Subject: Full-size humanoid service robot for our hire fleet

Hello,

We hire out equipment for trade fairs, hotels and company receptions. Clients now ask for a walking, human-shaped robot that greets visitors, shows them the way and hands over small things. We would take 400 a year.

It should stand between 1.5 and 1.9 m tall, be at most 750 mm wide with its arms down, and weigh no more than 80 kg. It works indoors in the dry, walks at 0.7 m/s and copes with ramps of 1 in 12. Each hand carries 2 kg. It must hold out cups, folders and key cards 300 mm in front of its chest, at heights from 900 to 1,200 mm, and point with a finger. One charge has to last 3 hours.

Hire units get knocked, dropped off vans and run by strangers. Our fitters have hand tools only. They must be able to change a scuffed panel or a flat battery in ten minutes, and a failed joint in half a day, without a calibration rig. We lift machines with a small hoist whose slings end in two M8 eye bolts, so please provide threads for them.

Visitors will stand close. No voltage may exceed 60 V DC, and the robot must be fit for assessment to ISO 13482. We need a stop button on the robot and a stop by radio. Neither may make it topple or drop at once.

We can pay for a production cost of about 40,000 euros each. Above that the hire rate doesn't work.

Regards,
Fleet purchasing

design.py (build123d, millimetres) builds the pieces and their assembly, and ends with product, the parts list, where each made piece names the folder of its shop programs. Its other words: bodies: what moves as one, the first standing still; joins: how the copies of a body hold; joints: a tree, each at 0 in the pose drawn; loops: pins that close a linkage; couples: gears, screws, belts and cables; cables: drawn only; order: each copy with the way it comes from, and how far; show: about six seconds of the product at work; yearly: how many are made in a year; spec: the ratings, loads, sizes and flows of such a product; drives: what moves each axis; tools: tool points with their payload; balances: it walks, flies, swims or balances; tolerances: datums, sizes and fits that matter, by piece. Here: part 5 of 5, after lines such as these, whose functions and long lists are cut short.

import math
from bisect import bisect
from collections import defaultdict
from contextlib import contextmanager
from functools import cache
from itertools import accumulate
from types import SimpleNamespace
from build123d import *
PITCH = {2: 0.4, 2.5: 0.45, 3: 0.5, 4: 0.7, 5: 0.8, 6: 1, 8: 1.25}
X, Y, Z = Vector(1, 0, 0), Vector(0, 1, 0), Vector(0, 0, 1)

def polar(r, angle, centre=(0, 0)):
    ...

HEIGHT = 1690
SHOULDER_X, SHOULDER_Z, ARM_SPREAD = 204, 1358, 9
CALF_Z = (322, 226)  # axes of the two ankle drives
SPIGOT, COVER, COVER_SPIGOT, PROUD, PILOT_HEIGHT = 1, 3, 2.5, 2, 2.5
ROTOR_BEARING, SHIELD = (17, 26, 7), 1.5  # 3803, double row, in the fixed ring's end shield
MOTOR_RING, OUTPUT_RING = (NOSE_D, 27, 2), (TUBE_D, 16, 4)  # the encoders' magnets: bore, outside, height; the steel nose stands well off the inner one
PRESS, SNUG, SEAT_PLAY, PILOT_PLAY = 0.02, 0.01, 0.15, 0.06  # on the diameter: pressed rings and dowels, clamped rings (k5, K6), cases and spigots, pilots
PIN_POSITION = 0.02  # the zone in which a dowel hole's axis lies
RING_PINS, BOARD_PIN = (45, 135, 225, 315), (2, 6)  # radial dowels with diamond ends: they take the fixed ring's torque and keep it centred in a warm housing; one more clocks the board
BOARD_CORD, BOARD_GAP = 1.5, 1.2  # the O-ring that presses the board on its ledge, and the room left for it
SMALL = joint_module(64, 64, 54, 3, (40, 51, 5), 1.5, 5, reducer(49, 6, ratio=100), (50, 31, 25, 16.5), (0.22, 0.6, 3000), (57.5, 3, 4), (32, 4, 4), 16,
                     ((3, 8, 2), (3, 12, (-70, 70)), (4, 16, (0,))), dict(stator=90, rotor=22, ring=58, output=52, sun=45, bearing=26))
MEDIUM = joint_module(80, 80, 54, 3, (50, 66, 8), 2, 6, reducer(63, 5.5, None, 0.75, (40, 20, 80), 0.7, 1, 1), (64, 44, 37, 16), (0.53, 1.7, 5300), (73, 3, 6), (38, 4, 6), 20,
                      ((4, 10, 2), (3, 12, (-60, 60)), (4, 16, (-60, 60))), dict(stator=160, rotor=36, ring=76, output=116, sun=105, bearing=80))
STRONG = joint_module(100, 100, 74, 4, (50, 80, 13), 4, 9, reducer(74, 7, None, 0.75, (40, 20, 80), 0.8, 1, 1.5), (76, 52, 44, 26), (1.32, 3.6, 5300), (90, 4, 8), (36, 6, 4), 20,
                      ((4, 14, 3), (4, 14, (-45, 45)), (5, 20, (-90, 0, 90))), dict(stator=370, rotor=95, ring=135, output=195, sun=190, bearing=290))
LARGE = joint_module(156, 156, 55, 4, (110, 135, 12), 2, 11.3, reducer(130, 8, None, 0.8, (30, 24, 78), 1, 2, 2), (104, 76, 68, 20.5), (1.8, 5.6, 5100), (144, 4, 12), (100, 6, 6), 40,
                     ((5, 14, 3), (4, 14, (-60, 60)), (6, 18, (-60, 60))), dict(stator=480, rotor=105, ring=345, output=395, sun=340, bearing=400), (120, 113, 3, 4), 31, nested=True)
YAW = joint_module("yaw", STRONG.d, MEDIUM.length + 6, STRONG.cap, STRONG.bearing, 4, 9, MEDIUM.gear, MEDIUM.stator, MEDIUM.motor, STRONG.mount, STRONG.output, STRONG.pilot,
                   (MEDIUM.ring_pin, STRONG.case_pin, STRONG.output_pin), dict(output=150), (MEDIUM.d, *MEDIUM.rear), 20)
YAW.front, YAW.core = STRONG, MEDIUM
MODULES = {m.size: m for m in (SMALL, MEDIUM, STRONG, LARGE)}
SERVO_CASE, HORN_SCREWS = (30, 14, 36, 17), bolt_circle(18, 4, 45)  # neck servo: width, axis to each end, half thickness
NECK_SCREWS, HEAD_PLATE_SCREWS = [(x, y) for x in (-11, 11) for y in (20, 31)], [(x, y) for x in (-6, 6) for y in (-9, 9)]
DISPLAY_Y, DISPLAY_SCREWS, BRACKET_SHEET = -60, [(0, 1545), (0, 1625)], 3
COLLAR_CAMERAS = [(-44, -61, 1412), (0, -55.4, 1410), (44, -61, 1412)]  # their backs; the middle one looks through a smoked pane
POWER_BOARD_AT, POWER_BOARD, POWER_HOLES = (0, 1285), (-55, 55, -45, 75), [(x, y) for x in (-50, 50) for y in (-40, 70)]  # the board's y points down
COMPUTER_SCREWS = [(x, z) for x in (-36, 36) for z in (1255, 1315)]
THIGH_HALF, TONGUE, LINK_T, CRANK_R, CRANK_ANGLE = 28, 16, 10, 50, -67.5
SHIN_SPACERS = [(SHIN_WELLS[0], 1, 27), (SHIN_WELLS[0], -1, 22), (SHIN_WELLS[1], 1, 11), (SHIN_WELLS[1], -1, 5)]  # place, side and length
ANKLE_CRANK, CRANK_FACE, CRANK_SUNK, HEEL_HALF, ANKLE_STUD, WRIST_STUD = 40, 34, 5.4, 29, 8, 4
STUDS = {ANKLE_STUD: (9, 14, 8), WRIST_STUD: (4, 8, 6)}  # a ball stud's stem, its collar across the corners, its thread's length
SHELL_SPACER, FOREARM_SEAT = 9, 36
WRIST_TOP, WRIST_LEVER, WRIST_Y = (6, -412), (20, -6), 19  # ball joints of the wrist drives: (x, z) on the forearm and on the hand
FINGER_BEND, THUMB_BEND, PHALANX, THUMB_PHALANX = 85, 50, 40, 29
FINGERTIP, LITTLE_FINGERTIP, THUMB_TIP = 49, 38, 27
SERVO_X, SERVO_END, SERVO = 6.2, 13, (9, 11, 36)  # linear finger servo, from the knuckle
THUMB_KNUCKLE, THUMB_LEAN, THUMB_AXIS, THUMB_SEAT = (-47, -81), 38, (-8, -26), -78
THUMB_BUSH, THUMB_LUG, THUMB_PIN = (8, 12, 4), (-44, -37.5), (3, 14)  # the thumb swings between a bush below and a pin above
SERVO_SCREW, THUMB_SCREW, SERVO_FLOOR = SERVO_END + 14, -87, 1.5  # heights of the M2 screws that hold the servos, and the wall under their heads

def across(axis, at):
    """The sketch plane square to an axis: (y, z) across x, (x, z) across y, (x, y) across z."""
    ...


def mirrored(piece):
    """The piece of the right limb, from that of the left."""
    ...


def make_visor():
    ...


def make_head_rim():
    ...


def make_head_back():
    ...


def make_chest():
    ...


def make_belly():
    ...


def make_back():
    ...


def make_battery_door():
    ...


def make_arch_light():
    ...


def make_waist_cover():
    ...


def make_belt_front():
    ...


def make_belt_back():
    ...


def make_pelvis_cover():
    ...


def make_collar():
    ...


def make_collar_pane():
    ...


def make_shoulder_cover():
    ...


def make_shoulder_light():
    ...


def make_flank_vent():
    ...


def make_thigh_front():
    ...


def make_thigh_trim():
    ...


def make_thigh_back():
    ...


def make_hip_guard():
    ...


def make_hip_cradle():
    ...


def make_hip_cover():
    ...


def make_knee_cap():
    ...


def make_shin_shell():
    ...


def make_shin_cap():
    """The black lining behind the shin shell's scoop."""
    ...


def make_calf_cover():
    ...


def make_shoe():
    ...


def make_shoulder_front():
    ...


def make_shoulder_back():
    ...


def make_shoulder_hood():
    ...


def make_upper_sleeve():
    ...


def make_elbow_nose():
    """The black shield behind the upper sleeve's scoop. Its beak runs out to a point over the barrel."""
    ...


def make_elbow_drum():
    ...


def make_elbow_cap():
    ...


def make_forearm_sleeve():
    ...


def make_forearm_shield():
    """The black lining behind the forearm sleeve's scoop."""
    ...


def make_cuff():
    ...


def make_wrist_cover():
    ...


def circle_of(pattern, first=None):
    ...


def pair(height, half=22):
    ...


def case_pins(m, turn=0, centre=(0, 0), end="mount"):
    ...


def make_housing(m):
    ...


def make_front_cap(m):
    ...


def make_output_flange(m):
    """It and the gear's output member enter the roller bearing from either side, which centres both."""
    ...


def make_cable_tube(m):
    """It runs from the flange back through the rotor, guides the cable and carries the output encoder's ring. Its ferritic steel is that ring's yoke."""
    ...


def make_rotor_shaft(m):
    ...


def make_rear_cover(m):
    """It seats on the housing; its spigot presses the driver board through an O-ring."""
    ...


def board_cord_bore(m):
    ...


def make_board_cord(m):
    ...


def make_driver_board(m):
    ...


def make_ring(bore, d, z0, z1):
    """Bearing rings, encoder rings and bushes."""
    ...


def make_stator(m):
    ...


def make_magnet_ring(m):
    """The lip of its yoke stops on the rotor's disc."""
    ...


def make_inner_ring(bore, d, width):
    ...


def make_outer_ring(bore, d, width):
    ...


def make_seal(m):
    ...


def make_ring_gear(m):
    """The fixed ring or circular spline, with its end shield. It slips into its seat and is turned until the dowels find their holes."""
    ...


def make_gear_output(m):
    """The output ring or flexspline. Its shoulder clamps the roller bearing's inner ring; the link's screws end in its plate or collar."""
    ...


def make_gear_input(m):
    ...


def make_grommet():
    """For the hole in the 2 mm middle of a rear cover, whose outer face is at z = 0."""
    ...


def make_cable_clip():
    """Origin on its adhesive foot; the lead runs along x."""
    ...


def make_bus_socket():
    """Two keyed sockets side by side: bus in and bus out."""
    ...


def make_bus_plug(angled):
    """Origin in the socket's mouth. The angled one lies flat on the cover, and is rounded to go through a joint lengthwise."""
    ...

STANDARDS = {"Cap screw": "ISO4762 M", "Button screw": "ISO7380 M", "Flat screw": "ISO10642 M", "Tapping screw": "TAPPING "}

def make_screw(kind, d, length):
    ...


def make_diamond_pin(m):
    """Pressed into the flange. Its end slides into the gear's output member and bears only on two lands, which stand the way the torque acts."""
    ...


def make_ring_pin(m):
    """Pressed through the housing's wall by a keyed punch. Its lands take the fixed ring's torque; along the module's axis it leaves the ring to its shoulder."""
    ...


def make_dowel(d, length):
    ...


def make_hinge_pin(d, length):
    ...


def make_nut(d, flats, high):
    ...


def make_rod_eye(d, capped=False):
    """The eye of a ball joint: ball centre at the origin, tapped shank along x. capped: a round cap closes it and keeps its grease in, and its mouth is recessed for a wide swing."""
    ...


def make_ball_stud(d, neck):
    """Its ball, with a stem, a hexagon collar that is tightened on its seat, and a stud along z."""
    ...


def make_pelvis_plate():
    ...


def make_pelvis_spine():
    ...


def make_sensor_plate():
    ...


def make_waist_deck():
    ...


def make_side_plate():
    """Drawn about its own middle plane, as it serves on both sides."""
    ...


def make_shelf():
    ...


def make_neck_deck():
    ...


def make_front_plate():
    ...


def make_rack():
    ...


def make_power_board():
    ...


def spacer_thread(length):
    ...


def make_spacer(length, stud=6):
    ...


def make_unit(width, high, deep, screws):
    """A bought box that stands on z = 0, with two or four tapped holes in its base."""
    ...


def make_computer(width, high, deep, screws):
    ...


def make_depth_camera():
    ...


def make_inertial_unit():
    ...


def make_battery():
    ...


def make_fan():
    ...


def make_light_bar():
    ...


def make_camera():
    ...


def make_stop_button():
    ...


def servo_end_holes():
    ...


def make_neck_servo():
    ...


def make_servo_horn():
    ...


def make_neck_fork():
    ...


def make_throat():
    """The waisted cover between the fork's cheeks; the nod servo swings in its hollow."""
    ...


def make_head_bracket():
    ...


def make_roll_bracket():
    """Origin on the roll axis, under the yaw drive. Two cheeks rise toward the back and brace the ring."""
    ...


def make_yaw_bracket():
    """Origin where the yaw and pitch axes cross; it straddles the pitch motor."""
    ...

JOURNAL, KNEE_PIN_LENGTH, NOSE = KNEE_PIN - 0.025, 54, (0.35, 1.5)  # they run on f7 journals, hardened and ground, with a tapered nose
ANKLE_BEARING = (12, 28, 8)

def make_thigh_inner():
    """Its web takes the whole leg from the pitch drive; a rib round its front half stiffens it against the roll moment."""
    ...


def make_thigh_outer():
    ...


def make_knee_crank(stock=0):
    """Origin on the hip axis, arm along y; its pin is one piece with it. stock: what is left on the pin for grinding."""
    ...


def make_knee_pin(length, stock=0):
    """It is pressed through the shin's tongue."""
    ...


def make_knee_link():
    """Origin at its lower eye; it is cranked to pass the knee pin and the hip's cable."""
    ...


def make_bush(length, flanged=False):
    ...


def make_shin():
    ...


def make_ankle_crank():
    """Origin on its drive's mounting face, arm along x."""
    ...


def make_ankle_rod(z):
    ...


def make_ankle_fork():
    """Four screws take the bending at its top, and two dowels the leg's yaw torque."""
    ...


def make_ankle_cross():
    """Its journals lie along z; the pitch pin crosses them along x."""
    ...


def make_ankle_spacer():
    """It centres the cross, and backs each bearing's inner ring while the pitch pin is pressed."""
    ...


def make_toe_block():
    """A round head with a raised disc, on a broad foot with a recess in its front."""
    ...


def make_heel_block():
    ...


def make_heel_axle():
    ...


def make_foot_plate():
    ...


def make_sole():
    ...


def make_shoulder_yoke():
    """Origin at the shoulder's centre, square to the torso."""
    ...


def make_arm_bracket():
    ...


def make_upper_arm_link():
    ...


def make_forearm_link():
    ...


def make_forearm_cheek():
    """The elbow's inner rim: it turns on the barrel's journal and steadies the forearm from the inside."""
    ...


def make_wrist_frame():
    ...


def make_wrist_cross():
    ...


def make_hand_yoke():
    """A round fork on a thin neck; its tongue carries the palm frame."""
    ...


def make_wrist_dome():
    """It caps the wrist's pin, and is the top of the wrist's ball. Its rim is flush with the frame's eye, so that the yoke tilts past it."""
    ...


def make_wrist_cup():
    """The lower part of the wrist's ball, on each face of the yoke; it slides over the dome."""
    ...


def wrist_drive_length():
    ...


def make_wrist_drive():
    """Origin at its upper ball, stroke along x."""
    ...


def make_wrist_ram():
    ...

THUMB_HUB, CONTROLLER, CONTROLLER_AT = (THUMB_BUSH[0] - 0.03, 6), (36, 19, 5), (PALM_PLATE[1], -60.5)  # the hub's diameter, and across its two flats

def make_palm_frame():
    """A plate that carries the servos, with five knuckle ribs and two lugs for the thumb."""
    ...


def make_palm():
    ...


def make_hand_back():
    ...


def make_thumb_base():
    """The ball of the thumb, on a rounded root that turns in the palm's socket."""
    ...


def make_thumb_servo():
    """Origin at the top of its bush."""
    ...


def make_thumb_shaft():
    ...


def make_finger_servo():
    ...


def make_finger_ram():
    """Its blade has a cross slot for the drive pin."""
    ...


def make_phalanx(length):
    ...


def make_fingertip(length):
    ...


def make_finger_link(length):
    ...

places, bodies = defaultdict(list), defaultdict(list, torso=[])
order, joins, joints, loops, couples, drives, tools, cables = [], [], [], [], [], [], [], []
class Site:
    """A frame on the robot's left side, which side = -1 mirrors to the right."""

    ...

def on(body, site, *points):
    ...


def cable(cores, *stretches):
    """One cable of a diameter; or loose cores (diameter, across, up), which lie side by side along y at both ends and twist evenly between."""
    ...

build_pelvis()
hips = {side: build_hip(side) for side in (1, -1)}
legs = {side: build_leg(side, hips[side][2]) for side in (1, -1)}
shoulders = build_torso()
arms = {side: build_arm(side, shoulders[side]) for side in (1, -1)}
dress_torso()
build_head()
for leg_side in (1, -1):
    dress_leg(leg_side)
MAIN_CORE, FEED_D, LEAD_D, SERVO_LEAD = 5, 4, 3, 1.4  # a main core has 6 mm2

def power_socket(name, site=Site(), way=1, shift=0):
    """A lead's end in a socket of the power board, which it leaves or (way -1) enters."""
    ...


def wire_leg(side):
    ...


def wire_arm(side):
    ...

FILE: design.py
def wire_torso():
    site = Site()
    torso = lambda *points: on("torso", site, *points)
    cable(MAIN_CORE, [("torso", site, (-16, -32, 1290), Y)], torso((0, -16, 1290)), [("torso", site, (16, -32, 1290), -Y)])
    cable(LEAD_D, torso((0, 64, 1372), (-10, 48, 1372), (-26, 10, 1364), (-46, -28, 1320), (-50, -44, 1262), (-44, -60, 1216), (-37, -74, 1209), (-35, -88, 1203), (-37, -102, 1180),
          (-35, -99, 1150), (-20, -96, 1141)))
    cable(FEED_D, power_socket("safety"), torso((-67, 85, 1227), (-62, 62, 1216), (-44, -20, 1210), (-36, -62, 1213), (-35, -78, 1215), (-40, -97, 1208), (-47, -98, 1170), (-44, -94, 1142), (-35, -90, 1132)))
    cable(FEED_D, power_socket("chopper"), torso((67.5, 85, 1226.5), (62, 61.5, 1215.5), (44, -20, 1210), (36, -62, 1210), (35, -78.5, 1214.5), (26.5, -89.5, 1216.5), (17, -93.5, 1211), (8, -92, 1201)))
    cable(FEED_D, power_socket("converter"), torso((66, 86, 1306), (66, 63, 1299), (62, 20, 1285), (57, -15, 1263), (50, -54, 1256), (35, -64, 1255)))
    cable(LEAD_D, power_socket("graphics"), torso((67, 84, 1287), (68, 67, 1280), (52.5, 58, 1276)))
    cable(FEED_D, power_socket("motion"), torso((-67, 86, 1302), (-66, 65, 1290), (-65, 27, 1246), (-58, 4, 1226), (-44, -8, 1219), (-33, -10, 1217)))
    cable(LEAD_D, power_socket("neck"), torso((-65, 86, 1288), (-60, 68, 1300), (-61, 50, 1330), (-50, 36, 1362), (-37, 28, 1390), (-15, 22, 1410)))
    cable(LEAD_D, torso((0, 36, 1415), (1, 49, 1413), (3, 58, 1422), (5, 52, 1435), (8, 36, 1452)), on("head", site, (8, 24, 1478), (6, 15, 1496)))
    cable(LEAD_D, torso((20, 5, 1226), (20, 11, 1238), (20, 20, 1250)))
    cable(LEAD_D, torso((33, -14, 1220), (52, -15, 1228), (60, -27, 1260), (64, -39, 1284), (78, -48, 1292), (94, -56, 1278), (96.5, -58, 1242), (94, -52, 1202),
          (93, -48, 1018.5), (78.5, -41.5, 1005), (56, -33, 1005), (28, -18, 1022), (12, -14, 1024)))
    for x, y, z in COLLAR_CAMERAS:
        cable(LEAD_D, torso((x, y, z), (0.9 * x, y + 12, z - 5), (0.7 * x, -39, 1388), (0.8 * x + 2, -24, 1345), (0.9 * x + 2, 0, 1326), (0.9 * x + 2, 20, 1322)))
    cable(LEAD_D, torso((-27, -62, 1340), (-42, -52, 1334), (-50, -38, 1324), (-47, -9, 1306), (-44, 20, 1300)))
    cable(LEAD_D, power_socket("speaker"), torso((-65, 85, 1258), (-60, 60, 1266), (-58, 0, 1300), (-54, -40, 1332), (-42, -60, 1350), (-27, -64, 1354)))
    cable(LEAD_D, torso((30.5, -90, 908), (34, -82, 922), (23, -74, 932), (17, -64, 936), (17, -53, 946), (33, -52, 985), (44, -55, 993), (76, -59, 1000), (92, -60, 1016), (92, -58, 1101),
          (92, -68, 1190), (93, -65, 1248), (88, -50, 1278), (73, -39, 1292), (53, -23, 1295), (47, -12, 1294), (44, 20, 1290)))
    cable(LEAD_D, torso((-32.5, -88, 878), (-42, -72, 889), (-25, -54, 910), (-28, -52, 982), (-41, -58, 994), (-77, -58, 1000), (-92, -61, 1016), (-93, -56, 1107), (-98, -57, 1259),
          (-91, -53, 1281), (-77, -40, 1291), (-57, -30, 1291), (-46, -11, 1285), (-44, 20, 1280)))
    cable(LEAD_D, power_socket("scanner"), torso((-74, 92, 1246), (-92, 74, 1226), (-93, 30, 1160), (-92, -40, 1040), (-86, -50, 1008), (-60, -52, 1000), (-26, -46, 980), (-20, -48, 910),
          (-40, -68, 880), (-32.5, -84, 872)))
    cable(LEAD_D, torso((36, 32, 1337.5), (33, 31, 1361), (33, 30, 1375), (32, 31, 1414), (22, 30, 1446)), on("head", site, (22, 21, 1484), (39, 30, 1513), (40, 17, 1539), (32, -28, 1540),
          (32, -42, 1543), (34, -60, 1545)))
    cable(LEAD_D, power_socket("display"), torso((66, 85, 1259), (58, 66, 1274), (58, 44, 1330), (42, 34, 1366), (39, 30, 1390), (34, 35, 1416), (18, 34, 1448)),
          on("head", site, (18, 24, 1482), (33, 34, 1513), (34, 20, 1545), (30, -40, 1553), (30, -60, 1555)))
    cable(LEAD_D, on("head", site, (-34, -60, 1545), (-32, -35, 1539), (-27, -20, 1531), (-25, -15, 1529), (-10, 17, 1515)))

# Supply: a 48 V 14.4 Ah pack, 50 A steady and 120 A for 1 s, with its own fuse and power button, feeds the power board by two 6 mm2 cores and an XT90.
# 48 V, through both contactors in series: a 40 A fuse and an XT60 to each leg, 10 A and an XT30 to each arm, 20 A to the brake chopper. It runs with CAN FD from driver to driver:
#   hip roll, yaw, pitch, knee and both calf drives; shoulder pitch, roll, twist, elbow, forearm twist, both wrist drives and the hand controller.
#   Each bus has 120 ohms at both ends: on the power board, and in the lower calf's terminator, the hand controller or the nod servo.
#   Each module's driver board feeds its own motor and reads both its encoders. A knee draws 22 A at rated torque and full speed, and 50 A at peak torque and half speed;
#   the motion computer holds a leg to 30 A steady and 60 A for 1 s, and all limbs to what the pack gives.
#   A slowing drive charges the pack; with the pack full or the contactors open, the chopper takes the energy above 56 V.
#   Each lead is threaded through its joint with its plugs on, before the split grommet goes in. The plugs on the power board and on bought units are left out
# 24 V 2 A and RS-485, from each hand controller by a four-core lead each: five linear servos and the thumb's gear servo, which report their position.
# 12 V 15 A, from the converter behind a 5 A fuse, on whenever the pack is. Each outlet has its own fuse: graphics computer, motion computer, safety controller,
#   scanner, display, speaker, two fans and two pairs of light bars.
# Stop: both contacts of the button and the radio stop go to the safety controller, which drives each contactor's coil, reads its mirror contact and switches the 12 V of both neck servos.
#   It tells the motion computer at once, which crouches, and opens 1.5 s later whatever the computer does. There are no brakes, so without power the robot sinks.
#   It closes again only on a reset from the radio handset, after a relay has charged the drivers through 15 ohms for 0.3 s.
# 5 V, from the computers' ports: inertial unit (on the sixth CAN port), three cameras, depth camera and microphones.
for limb_side in (1, -1):
    wire_leg(limb_side)
    wire_arm(limb_side)
wire_torso()


def copies(name, piece):
    return [piece.moved(place) for place in places[name]]


if __name__ == "__main__":
    assembly = Compound(children=[
        *copies("Ankle crank", make_ankle_crank()),  # Ankle crank
        *copies("Ankle cross", make_ankle_cross()),  # Ankle cross
        *copies("Ankle fork", make_ankle_fork()),  # Ankle fork
        *copies("Ankle rod long", make_ankle_rod(CALF_Z[0])),  # Ankle rod long
        *copies("Ankle rod short", make_ankle_rod(CALF_Z[1])),  # Ankle rod short
        *copies("Ankle spacer", make_ankle_spacer()),  # Ankle spacer
        *copies("Arch light", make_arch_light()),  # Arch light
        *copies("Arm bracket", make_arm_bracket()),  # Arm bracket
        *copies("Back", make_back()),  # Back
        *copies("Ball joint M4 eye", make_rod_eye(WRIST_STUD)),  # Ball joint M4 eye
        *copies("Ball joint M4 stud", make_ball_stud(WRIST_STUD, WRIST_Y - 7)),  # Ball joint M4 stud
        *copies("Ball joint M8 eye", make_rod_eye(ANKLE_STUD, capped=True)),  # Ball joint M8 eye
        *copies("Ball joint M8 stud", make_ball_stud(ANKLE_STUD, 1.25 * ANKLE_STUD)),  # Ball joint M8 stud
        *copies("Battery", make_battery()),  # Battery
        *copies("Battery door", make_battery_door()),  # Battery door
        *copies("Bearing 6001 inner", make_inner_ring(*ANKLE_BEARING)),  # Bearing 6001 inner
        *copies("Bearing 6001 outer", make_outer_ring(*ANKLE_BEARING)),  # Bearing 6001 outer
        *copies("Belly", make_belly()),  # Belly
        *copies("Belt back", make_belt_back()),  # Belt back
        *copies("Belt front", make_belt_front()),  # Belt front
        *copies("Board spacer", make_spacer(8, 3)),  # Board spacer
        *copies("Brake chopper", make_computer(64, 50, 24, pair(0))),  # Brake chopper
        *copies("Cable clip", make_cable_clip()),  # Cable clip
        *copies("Calf cover", make_calf_cover()),  # Calf cover
        *copies("Camera", make_camera()),  # Camera
        *copies("Chest", make_chest()),  # Chest
        *copies("Collar", make_collar()),  # Collar
        *copies("Collar pane", make_collar_pane()),  # Collar pane
        *copies("Contactor", make_unit(40, 38, 44, pair(0, 14))),  # Contactor
        *copies("Converter", make_computer(70, 40, 24, pair(0))),  # Converter
        *copies("Cuff left", make_cuff()),  # Cuff left
        *copies("Cuff right", mirrored(make_cuff())),  # Cuff right
        *copies("Depth camera", make_depth_camera()),  # Depth camera
        *copies("Display", make_unit(74, 112, 7, [(x, z - 1585) for x, z in DISPLAY_SCREWS])),  # Display
        *copies("Elbow cap left", make_elbow_cap()),  # Elbow cap left
        *copies("Elbow cap right", mirrored(make_elbow_cap())),  # Elbow cap right
        *copies("Elbow drum left", make_elbow_drum()),  # Elbow drum left
        *copies("Elbow drum right", mirrored(make_elbow_drum())),  # Elbow drum right
        *copies("Elbow nose left", make_elbow_nose()),  # Elbow nose left
        *copies("Elbow nose right", mirrored(make_elbow_nose())),  # Elbow nose right
        *copies("Fan", make_fan()),  # Fan
        *copies("Finger link", make_finger_link(PHALANX)),  # Finger link
        *copies("Finger phalanx", make_phalanx(PHALANX)),  # Finger phalanx
        *copies("Finger ram", make_finger_ram()),  # Finger ram
        *copies("Finger servo", make_finger_servo()),  # Finger servo
        *copies("Fingertip", make_fingertip(FINGERTIP)),  # Fingertip
        *copies("Flank vent", make_flank_vent()),  # Flank vent
        *copies("Foot plate", make_foot_plate()),  # Foot plate
        *copies("Forearm cheek", make_forearm_cheek()),  # Forearm cheek
        *copies("Forearm link left", make_forearm_link()),  # Forearm link left
        *copies("Forearm link right", mirrored(make_forearm_link())),  # Forearm link right
        *copies("Forearm shield", make_forearm_shield()),  # Forearm shield
        *copies("Forearm sleeve", make_forearm_sleeve()),  # Forearm sleeve
        *copies("Front plate", make_front_plate()),  # Front plate
        *copies("Graphics computer", make_computer(105, 105, 56, [(x, z - POWER_BOARD_AT[1]) for x, z in COMPUTER_SCREWS])),  # Graphics computer
        *copies("Hand back", make_hand_back()),  # Hand back
        *copies("Hand controller", make_unit(*CONTROLLER, [])),  # Hand controller
        *copies("Hand yoke", make_hand_yoke()),  # Hand yoke
        *copies("Head back", make_head_back()),  # Head back
        *copies("Head bracket", make_head_bracket()),  # Head bracket
        *copies("Head rim", make_head_rim()),  # Head rim
        *copies("Heel axle", make_heel_axle()),  # Heel axle
        *copies("Heel block", make_heel_block()),  # Heel block
        *copies("Hip cover left", make_hip_cover()),  # Hip cover left
        *copies("Hip cover right", mirrored(make_hip_cover())),  # Hip cover right
        *copies("Hip cradle left", make_hip_cradle()),  # Hip cradle left
        *copies("Hip cradle right", mirrored(make_hip_cradle())),  # Hip cradle right
        *copies("Hip guard left", make_hip_guard()),  # Hip guard left
        *copies("Hip guard right", mirrored(make_hip_guard())),  # Hip guard right
        *copies("Inertial unit", make_inertial_unit()),  # Inertial unit
        *copies("Knee bush", make_bush(9, flanged=True)),  # Knee bush
        *copies("Knee cap left", make_knee_cap()),  # Knee cap left
        *copies("Knee cap right", mirrored(make_knee_cap())),  # Knee cap right
        *copies("Knee crank", make_knee_crank()),  # Knee crank
        *copies("Knee link", make_knee_link()),  # Knee link
        *copies("Knee pin", make_knee_pin(KNEE_PIN_LENGTH)),  # Knee pin
        *copies("Laser scanner", make_unit(64, 23, 27, pair(0))),  # Laser scanner
        *copies("Light bar", make_light_bar()),  # Light bar
        *copies("Link bush", make_bush(LINK_T)),  # Link bush
        *copies("Link pin", make_knee_pin(2 * TONGUE)),  # Link pin
        *copies("Little fingertip", make_fingertip(LITTLE_FINGERTIP)),  # Little fingertip
        *copies("Microphone array", make_unit(40, 20, 4, [])),  # Microphone array
        *copies("Motion computer", make_computer(66, 70, 28, pair(0))),  # Motion computer
        *copies("Neck deck", make_neck_deck()),  # Neck deck
        *copies("Neck fork", make_neck_fork()),  # Neck fork
        *copies("Neck servo", make_neck_servo()),  # Neck servo
        *copies("Neck servo horn", make_servo_horn()),  # Neck servo horn
        *copies("Palm left", make_palm()),  # Palm left
        *copies("Palm right", mirrored(make_palm())),  # Palm right
        *copies("Palm frame left", make_palm_frame()),  # Palm frame left
        *copies("Palm frame right", mirrored(make_palm_frame())),  # Palm frame right
        *copies("Pelvis cover", make_pelvis_cover()),  # Pelvis cover
        *copies("Pelvis plate", make_pelvis_plate()),  # Pelvis plate
        *copies("Pelvis spine", make_pelvis_spine()),  # Pelvis spine
        *copies("Power board", make_power_board()),  # Power board
        *copies("Rack", make_rack()),  # Rack
        *copies("Roll bracket", make_roll_bracket()),  # Roll bracket
        *copies("Safety controller", make_unit(70, 46, 22, pair(0))),  # Safety controller
        *copies("Sensor plate", make_sensor_plate()),  # Sensor plate
        *copies("Shelf", make_shelf()),  # Shelf
        *copies("Shin cap left", make_shin_cap()),  # Shin cap left
        *copies("Shin cap right", mirrored(make_shin_cap())),  # Shin cap right
        *copies("Shin left", make_shin()),  # Shin left
        *copies("Shin right", mirrored(make_shin())),  # Shin right
        *copies("Shin shell left", make_shin_shell()),  # Shin shell left
        *copies("Shin shell right", mirrored(make_shin_shell())),  # Shin shell right
        *copies("Shoe", make_shoe()),  # Shoe
        *copies("Shoulder back left", make_shoulder_back()),  # Shoulder back left
        *copies("Shoulder back right", mirrored(make_shoulder_back())),  # Shoulder back right
        *copies("Shoulder cover left", make_shoulder_cover()),  # Shoulder cover left
        *copies("Shoulder cover right", mirrored(make_shoulder_cover())),  # Shoulder cover right
        *copies("Shoulder front left", make_shoulder_front()),  # Shoulder front left
        *copies("Shoulder front right", mirrored(make_shoulder_front())),  # Shoulder front right
        *copies("Shoulder hood left", make_shoulder_hood()),  # Shoulder hood left
        *copies("Shoulder hood right", mirrored(make_shoulder_hood())),  # Shoulder hood right
        *copies("Shoulder light left", make_shoulder_light()),  # Shoulder light left
        *copies("Shoulder light right", mirrored(make_shoulder_light())),  # Shoulder light right
        *copies("Shoulder yoke left", make_shoulder_yoke()),  # Shoulder yoke left
        *copies("Shoulder yoke right", mirrored(make_shoulder_yoke())),  # Shoulder yoke right
        *copies("Side plate", make_side_plate()),  # Side plate
        *copies("Sole", make_sole()),  # Sole
        *copies("Spacer M3x5", make_spacer(5)),  # Spacer M3x5
        *copies("Spacer M3x9", make_spacer(9)),  # Spacer M3x9
        *copies("Spacer M3x11", make_spacer(11)),  # Spacer M3x11
        *copies("Spacer M3x22", make_spacer(22)),  # Spacer M3x22
        *copies("Spacer M3x27", make_spacer(27)),  # Spacer M3x27
        *copies("Speaker", make_unit(54, 44, 22, pair(0))),  # Speaker
        *copies("Stop button", make_stop_button()),  # Stop button
        *copies("Thigh back left", make_thigh_back()),  # Thigh back left
        *copies("Thigh back right", mirrored(make_thigh_back())),  # Thigh back right
        *copies("Thigh front left", make_thigh_front()),  # Thigh front left
        *copies("Thigh front right", mirrored(make_thigh_front())),  # Thigh front right
        *copies("Thigh inner left", make_thigh_inner()),  # Thigh inner left
        *copies("Thigh inner right", mirrored(make_thigh_inner())),  # Thigh inner right
        *copies("Thigh outer left", make_thigh_outer()),  # Thigh outer left
        *copies("Thigh outer right", mirrored(make_thigh_outer())),  # Thigh outer right
        *copies("Thigh trim left", make_thigh_trim()),  # Thigh trim left
        *copies("Thigh trim right", mirrored(make_thigh_trim())),  # Thigh trim right
        *copies("Throat", make_throat()),  # Throat
        *copies("Thumb base left", make_thumb_base()),  # Thumb base left
        *copies("Thumb base right", mirrored(make_thumb_base())),  # Thumb base right
        *copies("Thumb bush", make_ring(THUMB_BUSH[0] + 0.02, THUMB_BUSH[1], -THUMB_BUSH[2], 0)),  # Thumb bush
        *copies("Thumb link", make_finger_link(THUMB_PHALANX)),  # Thumb link
        *copies("Thumb phalanx", make_phalanx(THUMB_PHALANX)),  # Thumb phalanx
        *copies("Thumb servo", make_thumb_servo()),  # Thumb servo
        *copies("Thumb servo shaft", make_thumb_shaft()),  # Thumb servo shaft
        *copies("Thumb tip", make_fingertip(THUMB_TIP)),  # Thumb tip
        *copies("Toe block", make_toe_block()),  # Toe block
        *copies("Upper arm link", make_upper_arm_link()),  # Upper arm link
        *copies("Upper sleeve left", make_upper_sleeve()),  # Upper sleeve left
        *copies("Upper sleeve right", mirrored(make_upper_sleeve())),  # Upper sleeve right
        *copies("Visor", make_visor()),  # Visor
        *copies("Waist cover", make_waist_cover()),  # Waist cover
        *copies("Waist deck", make_waist_deck()),  # Waist deck
        *copies("Wrist cover left", make_wrist_cover()),  # Wrist cover left
        *copies("Wrist cover right", mirrored(make_wrist_cover())),  # Wrist cover right
        *copies("Wrist cross", make_wrist_cross()),  # Wrist cross
        *copies("Wrist cup left", make_wrist_cup()),  # Wrist cup left
        *copies("Wrist cup right", mirrored(make_wrist_cup())),  # Wrist cup right
        *copies("Wrist dome", make_wrist_dome()),  # Wrist dome
        *copies("Wrist drive", make_wrist_drive()),  # Wrist drive
        *copies("Wrist frame", make_wrist_frame()),  # Wrist frame
        *copies("Wrist ram", make_wrist_ram()),  # Wrist ram
        *copies("Yaw bracket", make_yaw_bracket()),  # Yaw bracket
        *copies("Bearing 3803 inner", make_inner_ring(*ROTOR_BEARING)),  # Bearing 3803 inner
        *copies("Bearing 3803 outer", make_outer_ring(*ROTOR_BEARING)),  # Bearing 3803 outer
        *copies("Bearing roller 64 inner", make_inner_ring(*SMALL.bearing)),  # Bearing roller 64 inner
        *copies("Bearing roller 64 outer", make_outer_ring(*SMALL.bearing)),  # Bearing roller 64 outer
        *copies("Bearing roller 80 inner", make_inner_ring(*MEDIUM.bearing)),  # Bearing roller 80 inner
        *copies("Bearing roller 80 outer", make_outer_ring(*MEDIUM.bearing)),  # Bearing roller 80 outer
        *copies("Bearing roller 100 inner", make_inner_ring(*STRONG.bearing)),  # Bearing roller 100 inner
        *copies("Bearing roller 100 outer", make_outer_ring(*STRONG.bearing)),  # Bearing roller 100 outer
        *copies("Bearing roller 156 inner", make_inner_ring(*LARGE.bearing)),  # Bearing roller 156 inner
        *copies("Bearing roller 156 outer", make_outer_ring(*LARGE.bearing)),  # Bearing roller 156 outer
        *copies("Bus plug", make_bus_plug(False)),  # Bus plug
        *copies("Bus plug angled", make_bus_plug(True)),  # Bus plug angled
        *copies("Bus socket", make_bus_socket()),  # Bus socket
        *copies("Bus terminator", make_bus_plug(False)),  # Bus terminator
        *copies("Cable tube 48", make_cable_tube(MEDIUM)),  # Cable tube 48
        *copies("Cable tube 50", make_cable_tube(LARGE)),  # Cable tube 50
        *copies("Cable tube 54", make_cable_tube(YAW)),  # Cable tube 54
        *copies("Cable tube 68", make_cable_tube(STRONG)),  # Cable tube 68
        *copies("Driver board 64", make_driver_board(SMALL)),  # Driver board 64
        *copies("Driver board 80", make_driver_board(MEDIUM)),  # Driver board 80
        *copies("Driver board 100", make_driver_board(STRONG)),  # Driver board 100
        *copies("Driver board 156", make_driver_board(LARGE)),  # Driver board 156
        *copies("Front cap 64", make_front_cap(SMALL)),  # Front cap 64
        *copies("Front cap 80", make_front_cap(MEDIUM)),  # Front cap 80
        *copies("Front cap 100", make_front_cap(STRONG)),  # Front cap 100
        *copies("Front cap 156", make_front_cap(LARGE)),  # Front cap 156
        *copies("Gear input 64", make_gear_input(SMALL)),  # Gear input 64
        *copies("Gear input 80", make_gear_input(MEDIUM)),  # Gear input 80
        *copies("Gear input 100", make_gear_input(STRONG)),  # Gear input 100
        *copies("Gear input 156", make_gear_input(LARGE)),  # Gear input 156
        *copies("Gear output 64", make_gear_output(SMALL)),  # Gear output 64
        *copies("Gear output 80", make_gear_output(MEDIUM)),  # Gear output 80
        *copies("Gear output 100", make_gear_output(STRONG)),  # Gear output 100
        *copies("Gear output 156", make_gear_output(LARGE)),  # Gear output 156
        *copies("Gear output yaw", make_gear_output(YAW)),  # Gear output yaw
        *copies("Grommet", make_grommet()),  # Grommet
        *copies("Housing 64", make_housing(SMALL)),  # Housing 64
        *copies("Housing 80", make_housing(MEDIUM)),  # Housing 80
        *copies("Housing 100", make_housing(STRONG)),  # Housing 100
        *copies("Housing 156", make_housing(LARGE)),  # Housing 156
        *copies("Housing yaw", make_housing(YAW)),  # Housing yaw
        *copies("Magnet ring 64", make_magnet_ring(SMALL)),  # Magnet ring 64
        *copies("Magnet ring 80", make_magnet_ring(MEDIUM)),  # Magnet ring 80
        *copies("Magnet ring 100", make_magnet_ring(STRONG)),  # Magnet ring 100
        *copies("Magnet ring 156", make_magnet_ring(LARGE)),  # Magnet ring 156
        *copies("Motor encoder ring", make_ring(*MOTOR_RING[:2], 0, MOTOR_RING[2])),  # Motor encoder ring
        *copies("O-ring 49", make_board_cord(SMALL)),  # O-ring 49
        *copies("O-ring 63", make_board_cord(MEDIUM)),  # O-ring 63
        *copies("O-ring 75", make_board_cord(STRONG)),  # O-ring 75
        *copies("O-ring 103", make_board_cord(LARGE)),  # O-ring 103
        *copies("Output encoder ring", make_ring(*OUTPUT_RING[:2], 0, OUTPUT_RING[2])),  # Output encoder ring
        *copies("Output flange 64", make_output_flange(SMALL)),  # Output flange 64
        *copies("Output flange 80", make_output_flange(MEDIUM)),  # Output flange 80
        *copies("Output flange 100", make_output_flange(STRONG)),  # Output flange 100
        *copies("Output flange 156", make_output_flange(LARGE)),  # Output flange 156
        *copies("Rear cover 64", make_rear_cover(SMALL)),  # Rear cover 64
        *copies("Rear cover 80", make_rear_cover(MEDIUM)),  # Rear cover 80
        *copies("Rear cover 100", make_rear_cover(STRONG)),  # Rear cover 100
        *copies("Rear cover 156", make_rear_cover(LARGE)),  # Rear cover 156
        *copies("Ring gear 64", make_ring_gear(SMALL)),  # Ring gear 64
        *copies("Ring gear 80", make_ring_gear(MEDIUM)),  # Ring gear 80
        *copies("Ring gear 100", make_ring_gear(STRONG)),  # Ring gear 100
        *copies("Ring gear 156", make_ring_gear(LARGE)),  # Ring gear 156
        *copies("Rotor shaft 64", make_rotor_shaft(SMALL)),  # Rotor shaft 64
        *copies("Rotor shaft 80", make_rotor_shaft(MEDIUM)),  # Rotor shaft 80
        *copies("Rotor shaft 100", make_rotor_shaft(STRONG)),  # Rotor shaft 100
        *copies("Rotor shaft 156", make_rotor_shaft(LARGE)),  # Rotor shaft 156
        *copies("Seal 64", make_seal(SMALL)),  # Seal 64
        *copies("Seal 80", make_seal(MEDIUM)),  # Seal 80
        *copies("Seal 100", make_seal(STRONG)),  # Seal 100
        *copies("Seal 156", make_seal(LARGE)),  # Seal 156
        *copies("Stator 64", make_stator(SMALL)),  # Stator 64
        *copies("Stator 80", make_stator(MEDIUM)),  # Stator 80
        *copies("Stator 100", make_stator(STRONG)),  # Stator 100
        *copies("Stator 156", make_stator(LARGE)),  # Stator 156
        *copies("Button screw M3x6", make_screw("Button screw", 3, 6)),  # Button screw M3x6
        *copies("Button screw M3x5", make_screw("Button screw", 3, 5)),  # Button screw M3x5
        *copies("Button screw M3x8", make_screw("Button screw", 3, 8)),  # Button screw M3x8
        *copies("Button screw M3x10", make_screw("Button screw", 3, 10)),  # Button screw M3x10
        *copies("Button screw M3x12", make_screw("Button screw", 3, 12)),  # Button screw M3x12
        *copies("Button screw M3x18", make_screw("Button screw", 3, 18)),  # Button screw M3x18
        *copies("Button screw M4x12", make_screw("Button screw", 4, 12)),  # Button screw M4x12
        *copies("Cap screw M2x4", make_screw("Cap screw", 2, 4)),  # Cap screw M2x4
        *copies("Cap screw M3x6", make_screw("Cap screw", 3, 6)),  # Cap screw M3x6
        *copies("Cap screw M3x8", make_screw("Cap screw", 3, 8)),  # Cap screw M3x8
        *copies("Cap screw M3x10", make_screw("Cap screw", 3, 10)),  # Cap screw M3x10
        *copies("Cap screw M3x12", make_screw("Cap screw", 3, 12)),  # Cap screw M3x12
        *copies("Cap screw M3x14", make_screw("Cap screw", 3, 14)),  # Cap screw M3x14
        *copies("Cap screw M3x18", make_screw("Cap screw", 3, 18)),  # Cap screw M3x18
        *copies("Cap screw M3x22", make_screw("Cap screw", 3, 22)),  # Cap screw M3x22
        *copies("Cap screw M4x16", make_screw("Cap screw", 4, 16)),  # Cap screw M4x16
        *copies("Cap screw M4x18", make_screw("Cap screw", 4, 18)),  # Cap screw M4x18
        *copies("Cap screw M4x20", make_screw("Cap screw", 4, 20)),  # Cap screw M4x20
        *copies("Cap screw M4x22", make_screw("Cap screw", 4, 22)),  # Cap screw M4x22
        *copies("Cap screw M4x25", make_screw("Cap screw", 4, 25)),  # Cap screw M4x25
        *copies("Cap screw M5x14", make_screw("Cap screw", 5, 14)),  # Cap screw M5x14
        *copies("Cap screw M5x16", make_screw("Cap screw", 5, 16)),  # Cap screw M5x16
        *copies("Cap screw M5x18", make_screw("Cap screw", 5, 18)),  # Cap screw M5x18
        *copies("Cap screw M5x20", make_screw("Cap screw", 5, 20)),  # Cap screw M5x20
        *copies("Cap screw M6x16", make_screw("Cap screw", 6, 16)),  # Cap screw M6x16
        *copies("Cap screw M6x22", make_screw("Cap screw", 6, 22)),  # Cap screw M6x22
        *copies("Cap screw M6x40", make_screw("Cap screw", 6, 40)),  # Cap screw M6x40
        *copies("Diamond pin 3x8", make_ring_pin(SMALL)),  # Diamond pin 3x8
        *copies("Diamond pin 4x10", make_ring_pin(MEDIUM)),  # Diamond pin 4x10
        *copies("Diamond pin 4x14", make_ring_pin(STRONG)),  # Diamond pin 4x14
        *copies("Diamond pin 4x16", make_diamond_pin(MEDIUM)),  # Diamond pin 4x16
        *copies("Diamond pin 5x14", make_ring_pin(LARGE)),  # Diamond pin 5x14
        *copies("Diamond pin 5x20", make_diamond_pin(STRONG)),  # Diamond pin 5x20
        *copies("Diamond pin 6x18", make_diamond_pin(LARGE)),  # Diamond pin 6x18
        *copies("Dowel 2x6", make_dowel(2, 6)),  # Dowel 2x6
        *copies("Dowel 3x12", make_dowel(3, 12)),  # Dowel 3x12
        *copies("Dowel 4x12", make_dowel(4, 12)),  # Dowel 4x12
        *copies("Dowel 4x14", make_dowel(4, 14)),  # Dowel 4x14
        *copies("Dowel 4x26", make_dowel(4, 26)),  # Dowel 4x26
        *copies("Dowel 5x14", make_dowel(5, 14)),  # Dowel 5x14
        *copies("Dowel 5x16", make_dowel(5, 16)),  # Dowel 5x16
        *copies("Dowel 12x60", make_dowel(12, 60)),  # Dowel 12x60
        *copies("Flat screw M3x14", make_screw("Flat screw", 3, 14)),  # Flat screw M3x14
        *copies("Flat screw M4x14", make_screw("Flat screw", 4, 14)),  # Flat screw M4x14
        *copies("Flat screw M6x25", make_screw("Flat screw", 6, 25)),  # Flat screw M6x25
        *copies("Flat screw M6x30", make_screw("Flat screw", 6, 30)),  # Flat screw M6x30
        *copies("Hinge pin 2x12", make_hinge_pin(2, 12)),  # Hinge pin 2x12
        *copies("Hinge pin 2x18", make_hinge_pin(2, 18)),  # Hinge pin 2x18
        *copies("Hinge pin 2x20", make_hinge_pin(2, 20)),  # Hinge pin 2x20
        *copies("Hinge pin 2x80", make_hinge_pin(2, 80)),  # Hinge pin 2x80
        *copies("Hinge pin 2.5x18", make_hinge_pin(2.5, 18)),  # Hinge pin 2.5x18
        *copies("Hinge pin 2.5x20", make_hinge_pin(2.5, 20)),  # Hinge pin 2.5x20
        *copies("Hinge pin 2.5x84", make_hinge_pin(2.5, 84)),  # Hinge pin 2.5x84
        *copies("Hinge pin 3x14", make_hinge_pin(3, 14)),  # Hinge pin 3x14
        *copies("Tapping screw 2.9x13", make_screw("Tapping screw", 2.9, 13)),  # Tapping screw 2.9x13
        *copies("Tapping screw 2.9x16", make_screw("Tapping screw", 2.9, 16)),  # Tapping screw 2.9x16
        *copies("Tapping screw 2.9x22", make_screw("Tapping screw", 2.9, 22)),  # Tapping screw 2.9x22
        *copies("Tapping screw 2.9x32", make_screw("Tapping screw", 2.9, 32)),  # Tapping screw 2.9x32
        *copies("Tapping screw 3.5x32", make_screw("Tapping screw", 3.5, 32)),  # Tapping screw 3.5x32
        *copies("Tapping screw 3.5x45", make_screw("Tapping screw", 3.5, 45)),  # Tapping screw 3.5x45
        *copies("Thin nut M8", make_nut(8, 13, 4)),  # Thin nut M8
        *copies("Thin nut M16", make_nut(16, 19, 4)),  # Thin nut M16
    ])

# ---------------------------------------------------------------- Product

SILVER, BLACK, ANODISED = "#d4d5d9 paint", "#1b1b1d paint", "#232326 anodised"


def made(material, finish, *names):
    bare = {"inside": "#1b1b1d plastic"} if finish == SILVER else {}
    return {name: {"folder": name.lower().replace(" ", "_"), "material": material, "finish": finish, **bare} for name in names}


def handed(*names):
    return [f"{name} {side}" for name in names for side in ("left", "right")]


def sized(*names):
    return [f"{name} {d}" for name in names for d in MODULES]


def bought(name, grams, material, finish, *threads):
    return {"bought": name, "grams": grams, "material": material, "finish": finish, **({"threads": [t for some in threads for t in some]} if threads else {})}


def threads(points, axis, start, end, d, male=False):
    at = lambda p, level: [round(c, 3) for c in across(axis, level).from_local_coords(p)]
    return [{"male": male, "d": d, "pitch": PITCH.get(d, 1), "from": at(p, start), "to": at(p, end)} for p in points]


def box_unit(name, grams, holes=(), finish="black plastic"):
    return bought(name, grams, "aluminium 6061-T6", finish, *[threads(holes, "z", 0, 6, 3)] * bool(holes))


def pin(name):
    sort, *_, size = name.split()
    d, length = map(float, size.split("x"))
    kind = {"Dowel": f"dowel pin {size}", "Diamond": f"locating pin {size} with a diamond end", "Hinge": f"hinge pin {size}, knurled at one end"}[sort]
    return bought("hardened and ground " + kind, round(math.pi / 4 * d * d * length * 0.00785, 1), "bearing steel 100Cr6", "blackened steel")


def module_parts(m):
    """What is bought for a module. The yaw drive has only its gear's output member to itself."""
    size, grams, gear, steel = m.size, m.grams, m.gear, "alloy steel 42CrMo4"
    kind = "compound planetary, module {}, teeth {}/{}/{}".format(gear.module, *gear.teeth) if gear.teeth else "flat strain wave, size 17"
    gears = f"reducer kit {gear.ratio:g}:1, {gear.d} mm, {kind}, radial holes in position within {PIN_POSITION}"
    motor = "frameless motor {}x{:g}, 20 poles, 48 V, {} N m rated, {} N m peak, {} rpm".format(m.stator[0], m.stator[3], *m.motor)
    rollers = "crossed roller bearing {}x{}x{}, sealed".format(*m.bearing)
    member = {f"Gear output {size}": bought(gears, grams["output"], steel, "steel", threads(circle_of(m.output), "z", m.gear_top, m.thread_end, m.output[1]))}
    if m is YAW:
        return member
    return {**member, f"Stator {size}": bought(motor, grams["stator"], "copper", "copper"), f"Magnet ring {size}": bought(motor, grams["rotor"], steel, "nickel"),
            f"Ring gear {size}": bought(gears, grams["ring"], steel, "steel"), f"Gear input {size}": bought(gears, grams["sun"], steel, "steel"),
            f"Bearing roller {size} inner": bought(rollers, round(0.4 * grams["bearing"]), "bearing steel 100Cr6", "steel"),
            f"Bearing roller {size} outer": bought(rollers, round(0.6 * grams["bearing"]), "bearing steel 100Cr6", "steel"),
            f"Seal {size}": bought("lip seal {}x{}x{} NBR".format(*m.seal, m.cap), 3, "rubber NBR", "black rubber"),
            f"O-ring {board_cord_bore(m)}": {"bought": f"ORING {board_cord_bore(m)}x{BOARD_CORD}"}}

def ball_joint_parts(d, neck, grams, swing):
    name = f"ball joint M{d} with collar stud{' and cap' * (d == ANKLE_STUD)}, quenched and tempered, {swing} degrees"
    return {f"Ball joint M{d} eye": bought(name, grams, "steel C45", "blackened steel", threads([(0, 0)], "x", 3.75 * d, 2.1 * d, d)),
            f"Ball joint M{d} stud": bought(name, grams, "alloy steel 42CrMo4", "blackened steel", threads([(0, 0)], "z", neck, neck + STUDS[d][2], d, True))}


NECK_SERVO, WRIST_DRIVE = "gear servo 12 V, 2 N m rated, 5 N m peak, with encoder and switched CAN terminator", "ball screw linear actuator 48 V, 36 mm stroke, 100 N rated, 210 N peak, with encoder and CAN driver"
FINGER_SERVO, THUMB_SERVO = (f"micro {kind}, 24 V, with position sensor, RS-485 and a plug-in lead" for kind in ("linear servo, 10 mm stroke, 180 N, self-locking", "gear servo, 12 mm, 0.9 N m"))
BUS_PINS = "2 power and 2 signal pins, 60 V, 30 A steady, 60 A for 1 s"

pieces = {
    **made("PC-ABS", SILVER, "Chest", "Belly", "Head rim", "Head back", "Forearm sleeve", *handed("Thigh front", "Thigh back", "Shin shell", "Shoulder front", "Shoulder back", "Upper sleeve", "Cuff")),
    **made("PC-ABS", BLACK, "Back", "Collar", "Waist cover", "Belt front", "Belt back", "Pelvis cover", "Battery door", "Flank vent", "Calf cover", "Shoe", "Hand back",
           *handed("Shoulder cover", "Shoulder hood", "Elbow drum", "Palm", "Hip guard", "Hip cradle", "Hip cover", "Thigh trim", "Knee cap")),
    **made("PA6-GF30", "#1b1b1d plastic", "Finger phalanx", "Fingertip", "Little fingertip", "Thumb tip"),
    **made("PC", "#060607 plastic", "Visor"),
    **made("PC", "#0f2f4d plastic", "Arch light"),
    **made("acrylic", "#060607 plastic", "Collar pane"),
    **made("PA12", SILVER, *handed("Elbow cap")),
    **made("PA12", BLACK, "Throat", "Forearm shield", "Wrist dome", "Thumb phalanx", *handed("Elbow nose", "Wrist cover", "Wrist cup", "Thumb base", "Shin cap")),
    **made("PA12", "#9cc8ee plastic", *handed("Shoulder light")),
    **made("aluminium 7075-T6", ANODISED, "Pelvis plate", "Roll bracket", "Yaw bracket", "Ankle crank", "Ankle fork", "Toe block", "Heel block", "Wrist frame", "Hand yoke", "Arm bracket", "Upper arm link",
           *handed("Thigh inner", "Thigh outer", "Shin", "Shoulder yoke", "Forearm link", "Palm frame")),
    **made("aluminium 6061-T6", ANODISED, "Pelvis spine", "Sensor plate", "Waist deck", "Side plate", "Shelf", "Neck deck", "Front plate", "Rack", "Neck fork", "Foot plate", "Housing yaw", *sized("Housing", "Front cap", "Rear cover")),
    **made("aluminium 5052-H32", ANODISED, "Head bracket", "Forearm cheek"),
    **made("alloy steel 42CrMo4", "blackened steel", "Knee crank", "Knee link", "Ankle cross", "Heel axle", "Ankle rod long", "Ankle rod short", *sized("Rotor shaft", "Output flange")),
    **made("alloy steel 42CrMo4", "steel", "Knee pin", "Link pin"),
    **made("stainless steel 304", "steel", "Finger link", "Thumb link", "Ankle spacer"),
    **made("stainless steel 430", "steel", *(name for name in places if name.startswith("Cable tube"))),
    **made("phosphor bronze", "#232326 paint", "Wrist cross"),
    **made("rubber", "black rubber", "Sole"),
    **made("FR4", "green plastic", "Power board", *sized("Driver board")),
    **{name: part for m in (*MODULES.values(), YAW) for name, part in module_parts(m).items()},
    **{f"Bearing 6001 {ring}": {"bought": "BEARING 6001"} for ring in ("inner", "outer")},
    **{f"Bearing 3803 {ring}": bought("double row ball bearing 3803, 17x26x7", 5, "bearing steel 100Cr6", "steel") for ring in ("inner", "outer")},
    **ball_joint_parts(ANKLE_STUD, 1.25 * ANKLE_STUD, 24, 33), **ball_joint_parts(WRIST_STUD, WRIST_Y - 7, 3, 30),
    "Knee bush": bought("flanged plain bearing 15x17x9, steel-backed PTFE", 5, "steel C45", "steel"),
    "Link bush": bought("plain bearing 15x17x10, steel-backed PTFE", 4, "steel C45", "steel"),
    "Cable clip": bought("self-adhesive cable tie mount with its tie", 0.5, "PA6", "black plastic"),
    "Thumb bush": bought("sintered bronze bush {}x{}x{}".format(*THUMB_BUSH), 2, "phosphor bronze", "brass"),
    "Grommet": bought("split cable grommet, 12 mm hole, 10 mm bore", 0.3, "rubber NBR", "black rubber"),
    "Motor encoder ring": bought("encoder magnet ring {}x{}x{}, NdFeB N42SH, 10 poles, radial".format(*MOTOR_RING), 3.4, "steel C45", "nickel"),
    "Output encoder ring": bought("encoder magnet ring {}x{}x{}, NdFeB N42SH, 2 poles, diametral".format(*OUTPUT_RING), 2.6, "steel C45", "nickel"),
    "Bus socket": bought(f"twin keyed socket, bridged inside, {BUS_PINS}", 3, "PA6", "black plastic"),
    "Bus plug": bought(f"keyed plug, straight, {BUS_PINS}", 1, "PA6", "black plastic"),
    "Bus plug angled": bought(f"keyed plug, side entry, {BUS_PINS}", 1, "PA6", "black plastic"),
    "Bus terminator": bought("keyed terminating plug, 120 ohms across its 2 signal pins, power pins blanked", 1, "PA6", "black plastic"),
    "Neck servo": bought(NECK_SERVO, 140, "aluminium 6061-T6", "black plastic", threads(NECK_SCREWS, "z", -SERVO_CASE[3], 6 - SERVO_CASE[3], 3), threads(servo_end_holes(), "y", SERVO_CASE[2], SERVO_CASE[2] - 6, 3)),
    "Neck servo horn": bought(NECK_SERVO, 25, "aluminium 6061-T6", "black plastic", *[threads(HORN_SCREWS, "z", s * (SERVO_CASE[3] + 4), s * (SERVO_CASE[3] + 0.2), 3) for s in (1, -1)]),
    "Wrist drive": bought(WRIST_DRIVE, 65, "aluminium 6061-T6", "black plastic", threads([(0, 0)], "x", 3.75 * WRIST_STUD, 2.35 * WRIST_STUD, WRIST_STUD, True)),
    "Wrist ram": bought(WRIST_DRIVE, 10, "stainless steel 304", "steel", threads([(0, 0)], "x", wrist_drive_length() - 3.75 * WRIST_STUD, wrist_drive_length() - 2.35 * WRIST_STUD, WRIST_STUD, True)),
    "Finger servo": bought(FINGER_SERVO, 17, "aluminium 6061-T6", "black plastic", *[threads([(0, SERVO_SCREW)], "x", SERVO_X + s * SERVO[0] / 2, SERVO_X + s * (SERVO[0] / 2 - 2.7), 2) for s in (1, -1)]),
    "Finger ram": bought(FINGER_SERVO, 1.3, "stainless steel 304", "steel"),
    "Thumb servo": bought(THUMB_SERVO, 15, "steel C45", "black plastic", threads([(0, THUMB_SCREW - THUMB_SEAT)], "x", -6, -3.2, 2)),
    "Thumb servo shaft": bought(THUMB_SERVO, 5, "steel C45", "steel"),
    "Hand controller": box_unit("servo controller, 48 V and CAN FD in, with 120 ohm terminator, six sockets for 24 V and RS-485", 8),
    "Battery": bought("lithium battery pack 48 V 14.4 Ah, 50 A steady, 120 A for 1 s, with protection board, thermistor, fuse, power button and charging socket", 5200, "aluminium 6061-T6", "#3a3d42 plastic"),
    "Graphics computer": box_unit("graphics computer 12 V 60 W, with fan and wireless link", 950, [(x, z - POWER_BOARD_AT[1]) for x, z in COMPUTER_SCREWS]),
    "Motion computer": box_unit("motion computer 12 V 15 W, six CAN FD ports", 260, pair(0)),
    "Converter": box_unit("DC converter 48 V to 12 V 15 A", 190, pair(0), "aluminium"),
    "Contactor": box_unit("DC contactor 60 V 150 A, coil 12 V with suppressor, mirror contact", 200, pair(0, 14)),
    "Safety controller": box_unit("safety controller 12 V, two channels, radio stop, delayed outputs, monitored reset, CAN", 130, pair(0)),
    "Brake chopper": box_unit("brake chopper 56 V 20 A with its resistor, 2 kJ", 230, pair(0), "aluminium"),
    "Speaker": box_unit("speaker 12 V 5 W with amplifier", 80, pair(0)),
    "Depth camera": box_unit("depth camera 5 V 2 W, USB", 60, pair(0)),
    "Laser scanner": box_unit("solid-state laser scanner 12 V 6 W", 110, pair(0)),
    "Display": box_unit("display 5 inch 12 V 3 W", 110, [(x, z - 1585) for x, z in DISPLAY_SCREWS]),
    "Microphone array": box_unit("microphone array 5 V, USB", 8),
    "Inertial unit": box_unit("inertial unit 5 V, CAN", 15),
    "Camera": bought("wide-angle camera 5 V 1 W, USB", 8, "aluminium 6061-T6", "#050506 plastic"),
    "Fan": bought("fan 60x15 12 V 2 W", 35, "PBT-GF30", "black plastic"),
    "Light bar": bought("blue LED bar 12 V 0.7 W, self-adhesive", 2, "PC", "white plastic"),
    "Stop button": bought("emergency stop button 16 mm, two break contacts", 25, "PA6", "red plastic", threads([(0, 0)], "z", 0, -12, 16, True)),
    "Thin nut M16": bought("panel nut M16x1", 4, "brass C360", "nickel", threads([(0, 0)], "z", 0, 4, 16)),
    "Thin nut M8": {"bought": "ISO4035 M8", "finish": "blackened steel"},
    "Board spacer": bought("hexagon spacer M3x8, male and female", 1, "brass C360", "nickel", threads([(0, 0)], "z", 0, -3, 3, True), threads([(0, 0)], "z", 8, 2, 3)),
    **{f"Spacer M3x{n}": bought(f"hexagon spacer M3x{n}, male and female", round(0.2 * n, 1), "brass C360", "blackened steel", threads([(0, 0)], "z", 0, -6, 3, True),
                                threads([(0, 0)], "z", n, n - spacer_thread(n), 3)) for n in (SHELL_SPACER, *(length for *_, length in SHIN_SPACERS))},
    # Cap screws are class 12.9, the others 10.9; every metal thread gets medium threadlocker
    **{name: {"bought": standard + name.split()[-1].lstrip("M"), "finish": "blackened steel"} for kind, standard in STANDARDS.items() for name in places if name.startswith(kind)},
    **{name: pin(name) for name in places if name.startswith(("Dowel", "Diamond pin", "Hinge pin"))},
}


def placed(points, d, position=PIN_POSITION):
    """Dowel holes, by a point on each axis, and the zone in which that axis lies."""
    return [{"at": [round(c, 3) for c in p], "d": d, "position": position} for p in points]


def housing_holes(m):
    """Those of the fixed ring's dowels and, for the shoulders, the two in the back of size 80."""
    radial = placed([(*polar(m.gear.d / 2 + 1, a), m.ring_pin_z) for a in RING_PINS], m.ring_pin[0] - PRESS)
    return radial + placed([(*p, COVER + 1 - m.length) for p in case_pins(m, end="rear") if m is MEDIUM], m.case_pin[0] - PRESS)


def housing_datums(m):
    """The fixed ring's shoulder and the bearing seat, which are bored in one chucking; the drill jig locates on them."""
    return [[0, m.gear.d / 2 - 0.5, m.gear_end], [0, (m.bearing[1] - SNUG) / 2, m.bearing_end + 1]]


tolerances = {**{f"Housing {m.size}": {"datums": housing_datums(m), "features": housing_holes(m)} for m in (*MODULES.values(), YAW)},
              "Side plate": {"features": placed([(0, *p) for p in case_pins(MEDIUM, 0, (0, SHOULDER_Z), "rear")], MEDIUM.case_pin[0] + PRESS, 0.05)}}


def both(**angles):
    return {f"{side} {name.replace('_', ' ')}": angle for side in ("left", "right") for name, angle in angles.items()}


def one(side, **angles):
    return {f"{side} {name.replace('_', ' ')}": angle for name, angle in angles.items()}


def stride(side, lift):
    return one(side, hip_pitch=45 * lift, knee=75 * lift, ankle_pitch=-25 * lift, hip_roll=5 * lift, hip_yaw=8 * lift, ankle_roll=-5 * lift)


def grip(side, closed):
    return one(side, index=40 * closed, middle=42 * closed, ring=55 * closed, little=65 * closed, thumb=5 * closed)


product = {
    "name": "Full-size humanoid service robot",
    "yearly": 400,
    "pieces": pieces, "bodies": dict(bodies), "joins": joins, "joints": joints, "loops": loops, "couples": couples, "drives": drives, "tools": tools, "cables": cables, "order": order,
    "balances": True, "tolerances": tolerances,
    "spec": {"size": [660, 325, HEIGHT], "grams": 69000, "volts": 48, "watts": 230, "run_hours": 3},
    "show": [
        {"move": {**stride("left", 1), **one("right", shoulder_pitch=25, elbow=30), **one("left", shoulder_pitch=-20)}, "seconds": 0.8},
        {"move": {**stride("left", 0), **stride("right", 1), **one("left", shoulder_pitch=25, elbow=30), **one("right", shoulder_pitch=-20, elbow=0)}, "seconds": 1},
        {"move": {**stride("right", 0), **one("left", shoulder_pitch=0, elbow=10), **one("right", shoulder_pitch=60, shoulder_roll=35, elbow=100, forearm_twist=60, thumb_swing=70), "neck turn": -25}, "seconds": 1.2},
        {"move": {**one("right", arm_twist=25, wrist_tilt=25), "neck nod": 15}, "seconds": 0.6},
        {"move": {**one("right", arm_twist=-15, wrist_tilt=-25), "neck nod": 0}, "seconds": 0.6},
        {"move": {**one("right", shoulder_pitch=0, shoulder_roll=0, elbow=10, arm_twist=0, forearm_twist=0, wrist_tilt=0, thumb_swing=0), **grip("right", 1), **grip("left", 1),
                  **one("left", shoulder_pitch=35, shoulder_roll=8, elbow=65, arm_twist=10, forearm_twist=-50, wrist_bend=-20), "neck turn": 20, "neck nod": 10}, "seconds": 1.2},
        {"move": {**grip("left", 0), **one("left", thumb_swing=50, wrist_tilt=10)}, "light": True, "seconds": 0.8},
    ],
}
